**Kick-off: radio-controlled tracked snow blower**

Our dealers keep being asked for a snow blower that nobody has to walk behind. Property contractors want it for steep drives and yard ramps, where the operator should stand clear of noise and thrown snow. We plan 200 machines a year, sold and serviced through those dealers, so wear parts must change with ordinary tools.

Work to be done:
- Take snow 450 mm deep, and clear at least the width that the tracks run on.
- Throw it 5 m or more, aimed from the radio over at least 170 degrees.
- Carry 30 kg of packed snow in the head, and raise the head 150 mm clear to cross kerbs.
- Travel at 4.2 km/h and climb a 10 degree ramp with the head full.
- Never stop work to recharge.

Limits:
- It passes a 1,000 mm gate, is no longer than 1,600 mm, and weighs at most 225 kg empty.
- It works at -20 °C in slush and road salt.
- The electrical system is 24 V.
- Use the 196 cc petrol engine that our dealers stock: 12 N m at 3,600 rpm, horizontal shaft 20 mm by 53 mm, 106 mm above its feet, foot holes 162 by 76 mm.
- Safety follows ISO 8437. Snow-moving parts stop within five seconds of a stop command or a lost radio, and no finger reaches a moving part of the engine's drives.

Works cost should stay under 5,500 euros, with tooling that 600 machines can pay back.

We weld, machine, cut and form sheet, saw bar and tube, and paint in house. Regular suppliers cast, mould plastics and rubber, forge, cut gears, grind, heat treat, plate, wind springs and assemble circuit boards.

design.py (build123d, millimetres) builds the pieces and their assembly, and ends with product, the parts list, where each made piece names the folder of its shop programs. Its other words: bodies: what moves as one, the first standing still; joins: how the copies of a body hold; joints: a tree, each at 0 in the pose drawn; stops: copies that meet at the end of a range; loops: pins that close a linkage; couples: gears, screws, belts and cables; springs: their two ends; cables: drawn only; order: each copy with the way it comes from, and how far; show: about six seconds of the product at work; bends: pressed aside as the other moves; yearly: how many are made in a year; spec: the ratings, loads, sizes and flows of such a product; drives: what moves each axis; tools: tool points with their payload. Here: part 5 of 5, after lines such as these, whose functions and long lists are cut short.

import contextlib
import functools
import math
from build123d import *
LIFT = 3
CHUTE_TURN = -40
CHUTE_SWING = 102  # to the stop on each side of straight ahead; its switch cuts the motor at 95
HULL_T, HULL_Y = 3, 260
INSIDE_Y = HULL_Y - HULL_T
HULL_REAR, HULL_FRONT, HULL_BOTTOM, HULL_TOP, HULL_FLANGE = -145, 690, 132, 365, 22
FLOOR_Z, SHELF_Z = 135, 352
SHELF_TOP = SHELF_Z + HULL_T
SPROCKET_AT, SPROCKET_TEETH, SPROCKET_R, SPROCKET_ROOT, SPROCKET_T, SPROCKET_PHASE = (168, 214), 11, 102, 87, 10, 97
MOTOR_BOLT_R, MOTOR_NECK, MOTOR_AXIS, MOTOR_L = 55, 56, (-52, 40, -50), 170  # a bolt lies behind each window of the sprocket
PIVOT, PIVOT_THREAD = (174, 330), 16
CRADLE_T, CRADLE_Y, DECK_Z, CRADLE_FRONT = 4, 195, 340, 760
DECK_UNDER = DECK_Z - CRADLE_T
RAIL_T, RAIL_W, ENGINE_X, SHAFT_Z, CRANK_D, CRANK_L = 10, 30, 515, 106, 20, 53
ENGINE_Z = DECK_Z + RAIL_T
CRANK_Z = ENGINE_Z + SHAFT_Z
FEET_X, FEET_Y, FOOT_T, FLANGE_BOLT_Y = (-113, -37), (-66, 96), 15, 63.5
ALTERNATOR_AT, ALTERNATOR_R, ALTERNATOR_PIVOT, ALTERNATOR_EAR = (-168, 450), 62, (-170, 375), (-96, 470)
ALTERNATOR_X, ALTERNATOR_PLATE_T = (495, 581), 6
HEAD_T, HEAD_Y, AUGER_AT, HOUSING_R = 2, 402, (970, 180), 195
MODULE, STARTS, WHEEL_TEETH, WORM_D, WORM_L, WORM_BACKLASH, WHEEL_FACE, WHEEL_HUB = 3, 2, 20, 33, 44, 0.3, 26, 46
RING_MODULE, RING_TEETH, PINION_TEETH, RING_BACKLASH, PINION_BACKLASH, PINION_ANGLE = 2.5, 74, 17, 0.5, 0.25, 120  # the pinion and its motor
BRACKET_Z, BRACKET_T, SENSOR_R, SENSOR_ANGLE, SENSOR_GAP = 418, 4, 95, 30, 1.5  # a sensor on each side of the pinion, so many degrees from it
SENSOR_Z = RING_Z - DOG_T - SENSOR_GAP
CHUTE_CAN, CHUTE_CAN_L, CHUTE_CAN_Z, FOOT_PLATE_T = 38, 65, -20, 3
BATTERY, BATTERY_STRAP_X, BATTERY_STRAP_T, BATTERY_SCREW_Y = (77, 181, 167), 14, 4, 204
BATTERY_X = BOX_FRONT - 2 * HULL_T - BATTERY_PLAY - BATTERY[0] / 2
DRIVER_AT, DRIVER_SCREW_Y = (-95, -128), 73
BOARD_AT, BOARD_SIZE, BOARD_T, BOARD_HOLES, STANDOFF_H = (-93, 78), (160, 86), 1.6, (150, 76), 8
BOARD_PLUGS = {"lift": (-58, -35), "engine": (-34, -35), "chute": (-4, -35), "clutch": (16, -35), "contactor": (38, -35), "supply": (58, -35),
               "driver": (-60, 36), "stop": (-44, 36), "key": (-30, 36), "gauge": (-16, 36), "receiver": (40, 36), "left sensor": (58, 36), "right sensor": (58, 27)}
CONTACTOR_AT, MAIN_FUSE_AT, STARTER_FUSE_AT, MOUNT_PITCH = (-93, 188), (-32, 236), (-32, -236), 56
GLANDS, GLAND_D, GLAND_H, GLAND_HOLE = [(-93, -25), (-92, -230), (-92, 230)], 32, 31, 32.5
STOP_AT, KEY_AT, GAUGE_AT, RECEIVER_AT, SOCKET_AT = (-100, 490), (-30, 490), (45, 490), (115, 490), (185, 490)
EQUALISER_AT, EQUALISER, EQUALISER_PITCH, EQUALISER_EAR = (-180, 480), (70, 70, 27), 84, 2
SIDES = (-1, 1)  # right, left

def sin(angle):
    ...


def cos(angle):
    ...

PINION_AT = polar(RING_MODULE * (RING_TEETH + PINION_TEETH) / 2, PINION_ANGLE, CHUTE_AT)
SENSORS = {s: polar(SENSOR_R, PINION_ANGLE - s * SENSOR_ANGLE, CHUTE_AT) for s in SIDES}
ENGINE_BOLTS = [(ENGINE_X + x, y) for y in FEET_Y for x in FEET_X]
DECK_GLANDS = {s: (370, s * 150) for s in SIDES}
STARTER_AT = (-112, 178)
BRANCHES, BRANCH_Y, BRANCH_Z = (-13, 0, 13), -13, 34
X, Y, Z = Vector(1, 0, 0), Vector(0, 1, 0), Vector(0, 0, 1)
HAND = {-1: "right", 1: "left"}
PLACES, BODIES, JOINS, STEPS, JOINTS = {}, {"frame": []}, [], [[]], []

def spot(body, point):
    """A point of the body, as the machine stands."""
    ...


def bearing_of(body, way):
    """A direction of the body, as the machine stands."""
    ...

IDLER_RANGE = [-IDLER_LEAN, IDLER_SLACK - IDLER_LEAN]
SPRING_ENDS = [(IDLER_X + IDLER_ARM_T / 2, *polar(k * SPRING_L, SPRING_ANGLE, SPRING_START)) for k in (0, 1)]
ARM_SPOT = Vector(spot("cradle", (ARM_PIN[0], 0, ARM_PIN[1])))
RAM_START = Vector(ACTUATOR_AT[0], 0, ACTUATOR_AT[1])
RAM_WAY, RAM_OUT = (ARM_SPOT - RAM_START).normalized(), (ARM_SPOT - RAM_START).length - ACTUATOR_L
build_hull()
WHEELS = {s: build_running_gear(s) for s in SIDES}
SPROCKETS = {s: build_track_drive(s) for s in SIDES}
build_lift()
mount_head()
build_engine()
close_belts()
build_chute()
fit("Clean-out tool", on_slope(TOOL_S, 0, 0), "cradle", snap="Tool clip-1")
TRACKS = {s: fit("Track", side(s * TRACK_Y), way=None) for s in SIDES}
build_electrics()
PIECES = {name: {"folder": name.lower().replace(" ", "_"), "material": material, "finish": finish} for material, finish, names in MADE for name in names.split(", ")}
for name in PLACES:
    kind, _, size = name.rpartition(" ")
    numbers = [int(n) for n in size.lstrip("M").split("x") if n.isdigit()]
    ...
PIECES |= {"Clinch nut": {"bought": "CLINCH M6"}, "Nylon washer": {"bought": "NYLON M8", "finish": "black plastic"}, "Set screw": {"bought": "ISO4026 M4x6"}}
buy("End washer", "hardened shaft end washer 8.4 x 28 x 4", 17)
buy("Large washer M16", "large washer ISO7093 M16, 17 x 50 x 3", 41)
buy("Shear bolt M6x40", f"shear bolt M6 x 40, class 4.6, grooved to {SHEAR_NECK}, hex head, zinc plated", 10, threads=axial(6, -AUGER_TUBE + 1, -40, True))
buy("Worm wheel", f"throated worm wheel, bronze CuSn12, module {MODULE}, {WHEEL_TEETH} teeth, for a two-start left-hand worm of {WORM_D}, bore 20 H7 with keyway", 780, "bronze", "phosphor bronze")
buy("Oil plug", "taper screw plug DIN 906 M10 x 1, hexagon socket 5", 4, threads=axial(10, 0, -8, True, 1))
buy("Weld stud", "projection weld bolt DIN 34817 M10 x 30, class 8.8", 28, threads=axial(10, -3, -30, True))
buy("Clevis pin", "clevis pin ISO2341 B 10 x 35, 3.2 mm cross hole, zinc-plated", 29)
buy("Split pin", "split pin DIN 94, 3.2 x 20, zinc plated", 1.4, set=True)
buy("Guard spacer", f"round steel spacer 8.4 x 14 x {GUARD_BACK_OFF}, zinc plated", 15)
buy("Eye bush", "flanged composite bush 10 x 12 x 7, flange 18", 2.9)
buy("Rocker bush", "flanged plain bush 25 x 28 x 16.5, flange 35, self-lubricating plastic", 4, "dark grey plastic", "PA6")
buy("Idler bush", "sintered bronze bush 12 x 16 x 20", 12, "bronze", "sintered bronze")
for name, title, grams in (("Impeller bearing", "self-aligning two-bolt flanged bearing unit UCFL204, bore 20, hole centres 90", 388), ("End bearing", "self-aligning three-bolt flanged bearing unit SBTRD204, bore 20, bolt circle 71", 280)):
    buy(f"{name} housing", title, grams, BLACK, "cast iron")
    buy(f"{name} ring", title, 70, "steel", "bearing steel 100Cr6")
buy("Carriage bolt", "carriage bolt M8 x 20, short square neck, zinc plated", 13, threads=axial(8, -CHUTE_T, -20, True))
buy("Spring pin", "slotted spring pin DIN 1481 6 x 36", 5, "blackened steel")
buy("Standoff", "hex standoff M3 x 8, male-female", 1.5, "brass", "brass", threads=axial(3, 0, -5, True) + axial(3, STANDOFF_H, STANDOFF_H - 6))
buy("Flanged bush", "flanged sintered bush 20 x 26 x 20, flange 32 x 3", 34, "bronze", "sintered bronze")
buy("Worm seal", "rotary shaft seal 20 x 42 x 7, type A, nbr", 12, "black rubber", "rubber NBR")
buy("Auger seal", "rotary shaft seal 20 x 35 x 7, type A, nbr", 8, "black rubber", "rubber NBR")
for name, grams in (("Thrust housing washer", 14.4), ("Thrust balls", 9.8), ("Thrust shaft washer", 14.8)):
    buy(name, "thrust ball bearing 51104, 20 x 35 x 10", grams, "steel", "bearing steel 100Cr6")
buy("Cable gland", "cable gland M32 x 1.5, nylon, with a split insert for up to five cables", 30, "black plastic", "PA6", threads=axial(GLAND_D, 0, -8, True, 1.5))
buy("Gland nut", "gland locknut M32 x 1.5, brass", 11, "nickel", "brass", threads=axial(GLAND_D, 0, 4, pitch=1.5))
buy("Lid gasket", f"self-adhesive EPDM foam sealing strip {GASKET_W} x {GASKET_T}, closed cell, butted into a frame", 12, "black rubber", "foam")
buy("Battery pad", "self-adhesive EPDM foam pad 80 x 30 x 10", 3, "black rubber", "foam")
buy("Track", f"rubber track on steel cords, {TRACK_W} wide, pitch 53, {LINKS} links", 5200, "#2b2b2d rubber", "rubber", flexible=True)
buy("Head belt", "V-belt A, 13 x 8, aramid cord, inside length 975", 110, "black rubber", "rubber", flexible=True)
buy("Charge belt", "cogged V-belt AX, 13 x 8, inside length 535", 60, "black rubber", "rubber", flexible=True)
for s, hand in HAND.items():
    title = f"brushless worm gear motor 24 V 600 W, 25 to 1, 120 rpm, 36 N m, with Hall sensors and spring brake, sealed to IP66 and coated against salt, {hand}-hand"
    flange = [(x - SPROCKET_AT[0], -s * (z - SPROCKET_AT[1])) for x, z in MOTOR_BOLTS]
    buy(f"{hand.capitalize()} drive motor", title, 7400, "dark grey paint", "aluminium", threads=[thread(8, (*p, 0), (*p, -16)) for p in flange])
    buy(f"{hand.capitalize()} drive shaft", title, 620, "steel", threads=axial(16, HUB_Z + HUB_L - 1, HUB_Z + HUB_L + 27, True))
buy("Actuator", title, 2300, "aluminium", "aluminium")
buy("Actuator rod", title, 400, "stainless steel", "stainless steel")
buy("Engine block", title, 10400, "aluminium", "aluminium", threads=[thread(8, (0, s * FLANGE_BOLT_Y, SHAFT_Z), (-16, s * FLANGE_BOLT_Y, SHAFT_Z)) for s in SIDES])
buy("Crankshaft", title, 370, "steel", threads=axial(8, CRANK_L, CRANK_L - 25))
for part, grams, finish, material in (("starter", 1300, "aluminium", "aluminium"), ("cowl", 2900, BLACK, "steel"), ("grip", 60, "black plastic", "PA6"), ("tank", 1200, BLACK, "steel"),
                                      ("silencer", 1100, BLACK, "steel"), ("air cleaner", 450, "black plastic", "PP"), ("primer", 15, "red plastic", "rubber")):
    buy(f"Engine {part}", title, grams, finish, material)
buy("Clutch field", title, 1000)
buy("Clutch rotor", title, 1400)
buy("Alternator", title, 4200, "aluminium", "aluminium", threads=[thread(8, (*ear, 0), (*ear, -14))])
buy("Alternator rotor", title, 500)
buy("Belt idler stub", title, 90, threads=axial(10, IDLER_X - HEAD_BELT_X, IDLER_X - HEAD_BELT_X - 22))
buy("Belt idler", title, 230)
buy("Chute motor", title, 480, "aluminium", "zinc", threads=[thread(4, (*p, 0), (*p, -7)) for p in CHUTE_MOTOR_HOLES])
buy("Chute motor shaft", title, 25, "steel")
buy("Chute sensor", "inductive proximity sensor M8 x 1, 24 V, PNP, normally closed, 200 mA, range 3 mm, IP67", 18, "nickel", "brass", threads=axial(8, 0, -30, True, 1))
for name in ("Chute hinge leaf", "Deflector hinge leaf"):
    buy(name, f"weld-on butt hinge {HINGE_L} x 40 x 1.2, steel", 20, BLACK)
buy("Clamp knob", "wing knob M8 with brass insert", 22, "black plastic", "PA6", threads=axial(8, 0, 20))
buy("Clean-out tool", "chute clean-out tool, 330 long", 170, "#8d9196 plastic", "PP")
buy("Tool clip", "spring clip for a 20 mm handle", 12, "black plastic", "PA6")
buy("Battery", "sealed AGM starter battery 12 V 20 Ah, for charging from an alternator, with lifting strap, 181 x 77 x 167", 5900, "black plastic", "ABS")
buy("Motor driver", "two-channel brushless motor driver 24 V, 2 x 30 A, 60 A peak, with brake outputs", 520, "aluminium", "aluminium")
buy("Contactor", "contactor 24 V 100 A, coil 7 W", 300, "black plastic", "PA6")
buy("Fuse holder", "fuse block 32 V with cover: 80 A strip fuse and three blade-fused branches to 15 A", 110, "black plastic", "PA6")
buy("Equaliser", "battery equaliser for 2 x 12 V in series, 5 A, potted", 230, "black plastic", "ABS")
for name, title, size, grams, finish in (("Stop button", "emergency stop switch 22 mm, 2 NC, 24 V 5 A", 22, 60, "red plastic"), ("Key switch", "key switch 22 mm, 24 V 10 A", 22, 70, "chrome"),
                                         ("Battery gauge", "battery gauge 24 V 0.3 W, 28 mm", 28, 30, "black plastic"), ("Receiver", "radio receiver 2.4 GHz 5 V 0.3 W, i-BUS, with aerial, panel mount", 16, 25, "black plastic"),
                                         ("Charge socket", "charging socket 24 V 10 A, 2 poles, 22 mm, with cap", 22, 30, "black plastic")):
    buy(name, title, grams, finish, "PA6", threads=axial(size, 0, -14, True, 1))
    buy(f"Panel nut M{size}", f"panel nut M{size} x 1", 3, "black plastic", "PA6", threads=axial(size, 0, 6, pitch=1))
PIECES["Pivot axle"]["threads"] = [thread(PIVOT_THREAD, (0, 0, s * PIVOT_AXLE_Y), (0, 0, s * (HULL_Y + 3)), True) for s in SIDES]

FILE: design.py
# ======== cables
def cable(d, colour, *stops):
    """Stops are (body, point) or (body, point, direction); without one, the cable runs smoothly through."""
    points = [Vector(spot(body, point)) for body, point, *_ in stops]
    through = []
    for k, (body, _, *way) in enumerate(stops):
        ahead = bearing_of(body, Vector(way[0]).normalized()) if way else list(((points[k + 1] - points[k]).normalized() + (points[k] - points[k - 1]).normalized()).normalized())
        through.append([body, list(points[k]), [round(c, 4) for c in ahead]])
    return {"d": d, "finish": f"{colour} rubber", "through": through}


def hull(x, y, z, *way):
    return ("frame", (x, y, z), *way)


def deck(x, y, z, *way):
    return ("cradle", (x, y, z), *way)


def plug(name, way=Z):
    """The mouth of a socket on the board: tall ones for power along the front, low ones for signals."""
    u, v = BOARD_PLUGS[name]
    return hull(BOARD_AT[0] - v, BOARD_AT[1] + u, SHELF_TOP + STANDOFF_H + BOARD_T + (12 if v < 0 else 7), way)


def pole(k, way=-X):
    """Battery terminals from the right: minus, two at 12 V, plus."""
    y = BATTERY[1] - 13 if k in (0, 3) else 13
    return hull(BATTERY_X - BATTERY[0] / 2 + 6, y * (1 if k > 1 else -1), SHELF_TOP + BATTERY[2] - 6, way)


def driver_terminal(y, way=Z):
    return hull(DRIVER_AT[0] + 35, DRIVER_AT[1] + y, SHELF_TOP + 46, way)


def through_shelf(k, dx, dy):
    x, y = GLANDS[k][0] + dx, GLANDS[k][1] + dy
    return hull(x, y, SHELF_TOP + GLAND_H + 2, -Z), hull(x, y, SHELF_Z - 8, -Z)


def to_deck(s, dx, dy):
    """A slack loop under the pivot, and up through the deck."""
    x, y = DECK_GLANDS[s][0] + dx, DECK_GLANDS[s][1] + dy
    lane = s * 135 + dy * 1.6
    return hull(60, lane, 292 - dx, X), hull(PIVOT[0], lane, 250 - dx, X), deck(x - 55, y, 258 - dx, X), deck(x, y, DECK_UNDER - GLAND_H - 2, Z), deck(x, y, DECK_Z + 8, Z)


def panel_lead(point, depth, name):
    _, (x, y, z), _ = plug(name)
    return cable(3, "grey", hull(HULL_REAR + depth, *point, X), hull(HULL_REAR + depth + 22, point[0], point[1] - 22, -Z), hull(x, y, z + 25, -Z), plug(name, -Z))


FUSE_STUDS, STARTER_FUSE_STUDS = [[(x + s * 12, y, SHELF_TOP + 36) for s in SIDES] for x, y in (MAIN_FUSE_AT, STARTER_FUSE_AT)]
CONTACTOR_STUDS = [(CONTACTOR_AT[0] + s * 12, CONTACTOR_AT[1], SHELF_TOP + 60) for s in SIDES]
SOLENOID = (ENGINE_X - 112, STARTER_AT[0] - 28, ENGINE_Z + STARTER_AT[1] - 44)
CHARGE_STUDS = [(ALTERNATOR_X[1] - 128, ALTERNATOR_AT[0] - 26, ALTERNATOR_AT[1] + s * 14) for s in SIDES]
EARTH = (*ENGINE_BOLTS[0], ENGINE_Z + FOOT_T + 3)
MOTOR_END = (SPROCKET_AT[0] + MOTOR_AXIS[0] - MOTOR_L, INSIDE_Y + MOTOR_AXIS[2], SPROCKET_AT[1] + MOTOR_AXIS[1])
MAIN_TABS, STARTER_TABS = [[(x + u, y + s * BRANCH_Y, SHELF_TOP + BRANCH_Z) for u in BRANCHES] for s, (x, y) in ((1, MAIN_FUSE_AT), (-1, STARTER_FUSE_AT))]
EQUALISER_LEADS = [(HULL_REAR + HULL_T + EQUALISER[2], EQUALISER_AT[0] + 14 * k, EQUALISER_AT[1] + 20) for k in (-1, 0, 1)]
SOCKET_LEADS = [(HULL_REAR + 35, SOCKET_AT[0] + 4 * s, SOCKET_AT[1]) for s in SIDES]

# Supply rails: 24 V from two 12 V 20 Ah batteries in series through an 80 A fuse, charged by the alternator with up to 65 A, or in store through the socket;
#   12 V, 60 A for seconds, from the right battery through a second 80 A fuse to the starter, which the equaliser puts back; 5 V 1 A from the board's converter for controller and receiver.
# Every thin lead has a blade fuse at its source: board 15 A, socket 10 A and equaliser 5 A on the main block; solenoid 7.5 A and equaliser 5 A on the starter's.
# Track motors (29 A, 60 A peak), their brakes and Hall sensors: the two channels of the driver, behind the contactor, one hybrid cable each.
# Lift actuator (5 A): two 30 A relays. Chute motor (1.3 A): two 10 A relays behind a resetting 1.5 A fuse. Clutch (2 A): one relay behind a resetting 2.6 A fuse.
#   Starter solenoid and ignition: one relay each.
# Key switch, stop button and the controller's watchdog lie in series with the coils of the contactor and of the master relay, which feeds lift, chute, clutch and the coils
#   of all other relays: the stop, a lost radio or a hung controller cuts all drives, drops clutch and starter and earths the ignition.
# Each chute sensor feeds the coil of the relay that turns the chute toward it, until its dog arrives or its lead breaks.
# The board reads the receiver and the lift actuator's potentiometer, feeds the gauge and commands the driver; with the head up, or the potentiometer's signal lost, it holds the tracks to a crawl.
# Outside the box, the starter's and the alternator's leads run in slit conduit from the glands to their terminals, which have rubber boots.
CABLES = [
    cable(6, "black", hull(BATTERY_X - BATTERY[0] / 2 + 12, -7, SHELF_TOP + BATTERY[2] - 6, Y), hull(BATTERY_X - BATTERY[0] / 2 + 12, 7, SHELF_TOP + BATTERY[2] - 6, Y)),
    cable(7, "red", pole(3), hull(-66, 186, 490), hull(-36, 226, 440), hull(*FUSE_STUDS[1], -Z)),
    cable(7, "red", hull(*FUSE_STUDS[0], Z), hull(-56, 220, 448, (-37, -48, 0)), hull(*CONTACTOR_STUDS[1], -Z)),
    cable(7, "red", hull(*CONTACTOR_STUDS[0], Z), hull(-92, 145, 450, -Y), hull(-62, -40, 440, -Y), driver_terminal(48, -Z)),
    cable(7, "black", pole(0), hull(-62, -152, 480), driver_terminal(20, -Z)),
    cable(9, "black", driver_terminal(-48), hull(-78, -205, 436, (-36, -57, 0)), *through_shelf(1, -4, -3.5), hull(-100, -226, 296, -Z), hull(MOTOR_END[0], -MOTOR_END[1], MOTOR_END[2], X)),
    cable(9, "black", driver_terminal(-14), hull(-78, -85, 462, (-1, 3, 0)), *through_shelf(0, -4, -3.5), hull(-104, 30, 290, Y), hull(-100, 170, 260, Y), hull(*MOTOR_END, X)),
    cable(5, "black", plug("lift"), hull(-73, -4, 416, (-1, -1.5, 0)), *through_shelf(0, 5, -3), hull(-20, -20, 280, X), hull(90, 0, 212), ("actuator", RAM_START + RAM_WAY * 18 - Y.cross(RAM_WAY) * 46, RAM_WAY)),

    cable(5, "black", plug("engine"), hull(-75, 12, 428, (-1, -2, 0)), *through_shelf(0, 0, 5.5), hull(-30, -80, 296), *to_deck(-1, -4, 4), deck(368, -140, 420), deck(SOLENOID[0] - 12, SOLENOID[1] + 24, SOLENOID[2], X)),
    cable(7, "red", pole(1), hull(-64, -50, 514, -Y), hull(-66, -170, 490), hull(-32, -228, 440), hull(*STARTER_FUSE_STUDS[1], -Z)),
    cable(7, "red", hull(*STARTER_FUSE_STUDS[0], Z), hull(-66, -234, 414, -X), *through_shelf(1, 5, -2.5), hull(-20, -190, 310), *to_deck(-1, -4, -4), deck(382, -182, 440, Z), deck(*SOLENOID, Y)),
    cable(7, "black", pole(0), hull(-74, -196, 486), *through_shelf(1, 0, 5.5), hull(-20, -176, 312), *to_deck(-1, 4, 4), deck(388, -118, 384, Y), deck(EARTH[0], EARTH[1] - 9, EARTH[2] + 2, Y)),
    cable(7, "red", hull(*FUSE_STUDS[0], Z), hull(-65, 231, 414, (-43, -10, 0)), *through_shelf(2, 5, -4), hull(-70, 160, 310, -Y), hull(-30, -60, 305, -Y), *to_deck(-1, 4, -4), deck(400, -182, 430), deck(*CHARGE_STUDS[1], X)),
    cable(7, "black", deck(*CHARGE_STUDS[0], -X), deck(420, -160, 405), deck(EARTH[0], EARTH[1] - 9, EARTH[2] + 2, Y)),
    cable(4, "black", plug("clutch"), hull(-56, 140, 432, Y), hull(-72, 212, 440), *through_shelf(2, 5, 4), hull(-30, 190, 312), *to_deck(1, 3, -5), deck(405, 140, 368, X), deck(500, 128, 362), deck(528, 90, 396), deck(530, 45, CRANK_Z - 26, (0, -cos(30), sin(30)))),
    cable(5, "black", plug("chute"), hull(-64, 130, 440, Y), hull(-88, 216, 448), *through_shelf(2, -4, 5), hull(-30, 205, 314), *to_deck(1, -5, 1), deck(410, 158, 380, X), deck(PINION_AT[0] - 40 - CHUTE_CAN_L, PINION_AT[1], BRACKET_Z + CHUTE_CAN_Z, X)),
    cable(3.5, "grey", plug("left sensor"), hull(-126, 170, 424, Y), hull(-110, 214, 428), *through_shelf(2, -6, -2), hull(-30, 198, 306), *to_deck(1, 3, 5), deck(405, 164, 366), deck(520, 204, 362, X), deck(680, 208, 364, X), deck(*SENSORS[1], SENSOR_Z - 34, Z)),
    cable(3.5, "grey", plug("right sensor"), hull(-116, 166, 418, Y), hull(-102, 208, 422), *through_shelf(2, -2, -7), hull(-30, 182, 302), *to_deck(1, -4, -5), deck(405, 149, 372), deck(520, 166, 360, X), deck(600, 164, 362, X), deck(*SENSORS[-1], SENSOR_Z - 34, Z)),
    cable(4, "red", hull(*MAIN_TABS[0], Z), hull(-52, 190, 420, -Y), plug("supply", -Z)),
    cable(3, "red", hull(*STARTER_TABS[0], Z), hull(-50, -186, 424, Y), hull(-50, -20, 420, Y), plug("engine", -Z)),
    cable(3, "red", hull(*MAIN_TABS[2], Z), hull(-30, 218, 470, (-1, 0, 2)), hull(*SOCKET_LEADS[1], -X)),
    cable(3, "black", pole(0), hull(-58, -130, 526, Y), hull(-62, 140, 520, Y), hull(*SOCKET_LEADS[0], -X)),
    cable(3, "red", hull(*MAIN_TABS[1], Z), hull(-56, 190, 462, -Y), hull(-72, -120, 498, -Y), hull(*EQUALISER_LEADS[2], -X)),
    cable(3, "red", hull(*STARTER_TABS[1], Z), hull(-44, -214, 470, (-1, 0.5, 2)), hull(*EQUALISER_LEADS[1], -X)),
    cable(3, "black", pole(0), hull(-76, -182, 510), hull(*EQUALISER_LEADS[0], -X)),
    cable(4, "black", pole(0), hull(-52, -130, 500), hull(-50, 80, 440), plug("supply", -Z)),
    cable(3, "grey", plug("contactor"), hull(-72, 136, 392), hull(CONTACTOR_AT[0] + 10, CONTACTOR_AT[1] - 22, SHELF_TOP + 36, Y)),
    cable(4, "grey", plug("driver"), hull(-128, -14, 392, -Y), hull(-124, DRIVER_AT[1] + 64, SHELF_TOP + 24, -Y)),
    panel_lead(STOP_AT, 47, "stop"), panel_lead(KEY_AT, 45, "key"), panel_lead(GAUGE_AT, 40, "gauge"), panel_lead(RECEIVER_AT, 44, "receiver"),
]

COUPLES = [{"follows": name, "drive": f"{HAND[s]} sprocket", "between": [wheel, SPROCKETS[s]], "belt": TRACKS[s]} for s in SIDES for name, wheel in WHEELS[s].items()] + [
    {"follows": "alternator", "drive": "crank", "between": ["Alternator rotor-1", "Crank pulley-1"], "belt": "Charge belt-1"},
    {"follows": "impeller", "drive": "crank", "between": ["Impeller pulley-1", "Clutch rotor-1"], "belt": "Head belt-1"},
    {"follows": "belt idler", "drive": "crank", "between": ["Belt idler-1", "Clutch rotor-1"], "belt": "Head belt-1", "crossed": True},
    {"follows": "auger", "drive": "impeller", "ratio": STARTS / WHEEL_TEETH, "between": ["Worm wheel-1", "Worm-1"]},
    {"follows": "pinion", "drive": "chute", "ratio": -RING_TEETH / PINION_TEETH, "between": ["Pinion-1", "Chute ring-1"]},
]

product = {
    "name": "Radio-controlled tracked snow blower",
    "yearly": 200,
    "pieces": PIECES,
    "bodies": BODIES,
    "joins": JOINS,
    "joints": sorted(JOINTS, key=lambda joint: ["frame", "right rocker", "left rocker", "actuator", "cradle", "idler arm", "chute"].index(joint["on"])),
    "loops": [{"between": ["ram", "cradle"], "at": list(ARM_SPOT), "axis": [0, 1, 0]}],
    "couples": COUPLES,
    "springs": [{"copy": "Idler spring-1", "from": ["idler arm", spot("cradle", SPRING_ENDS[0])], "to": ["cradle", spot("cradle", SPRING_ENDS[1])]}],
    "stops": [{"joint": "idler arm", "at": end, "between": ["Idler arm-1", "Deck-1"]} for end in IDLER_RANGE] + [
        {"joint": "chute", "at": s * CHUTE_SWING - CHUTE_TURN, "between": [f"Trip dog-{k}", f"Cap screw M10x20-{k}"]} for k, s in enumerate(SIDES, 1)],
    "bends": [["Head belt-1", "Belt idler-1"]],
    # The brake of lift and chute is their self-locking screw and worm
    # The crank is no controlled axis: the engine's governor holds it at 3600 rpm
    "drives": [{"joint": f"{hand} sprocket", "by": [f"{hand.capitalize()} drive motor-1", f"{hand.capitalize()} drive shaft-1"], "rated": 36, "peak": 72, "speed": 720, "brake": True} for hand in HAND.values()] + [
        {"joint": "lift", "by": ["Actuator-1", "Actuator rod-1"], "rated": 950, "peak": 1030, "speed": 2, "brake": True},
        {"joint": "chute", "by": ["Chute motor-1", "Chute motor shaft-1"], "rated": 15, "peak": 30, "speed": 27, "brake": True},
        {"joint": "crank", "by": ["Engine block-1", "Crankshaft-1"], "rated": 12, "peak": 12.7, "speed": 21600}],
    "tools": [{"on": "Scraper-1", "at": spot("cradle", (AUGER_AT[0], 0, AUGER_AT[1])), "payload_kg": 30}],  # a housing full of packed snow
    "cables": CABLES,
    "order": STEPS[0],
    "show": [{"move": {"lift": -LIFT, "chute": -90 - CHUTE_TURN}, "seconds": 1.2},
             {"move": {"crank": 10800, "right sprocket": 540, "left sprocket": 540, "chute": 110, "deflector": 30}, "seconds": 3.5, "steady": True},
             {"move": {"lift": 10, "right sprocket": 300, "left sprocket": 780, "chute": 0, "deflector": 0}, "seconds": 1.8}],
    "spec": {"grams": 192000, "volts": 24},
}
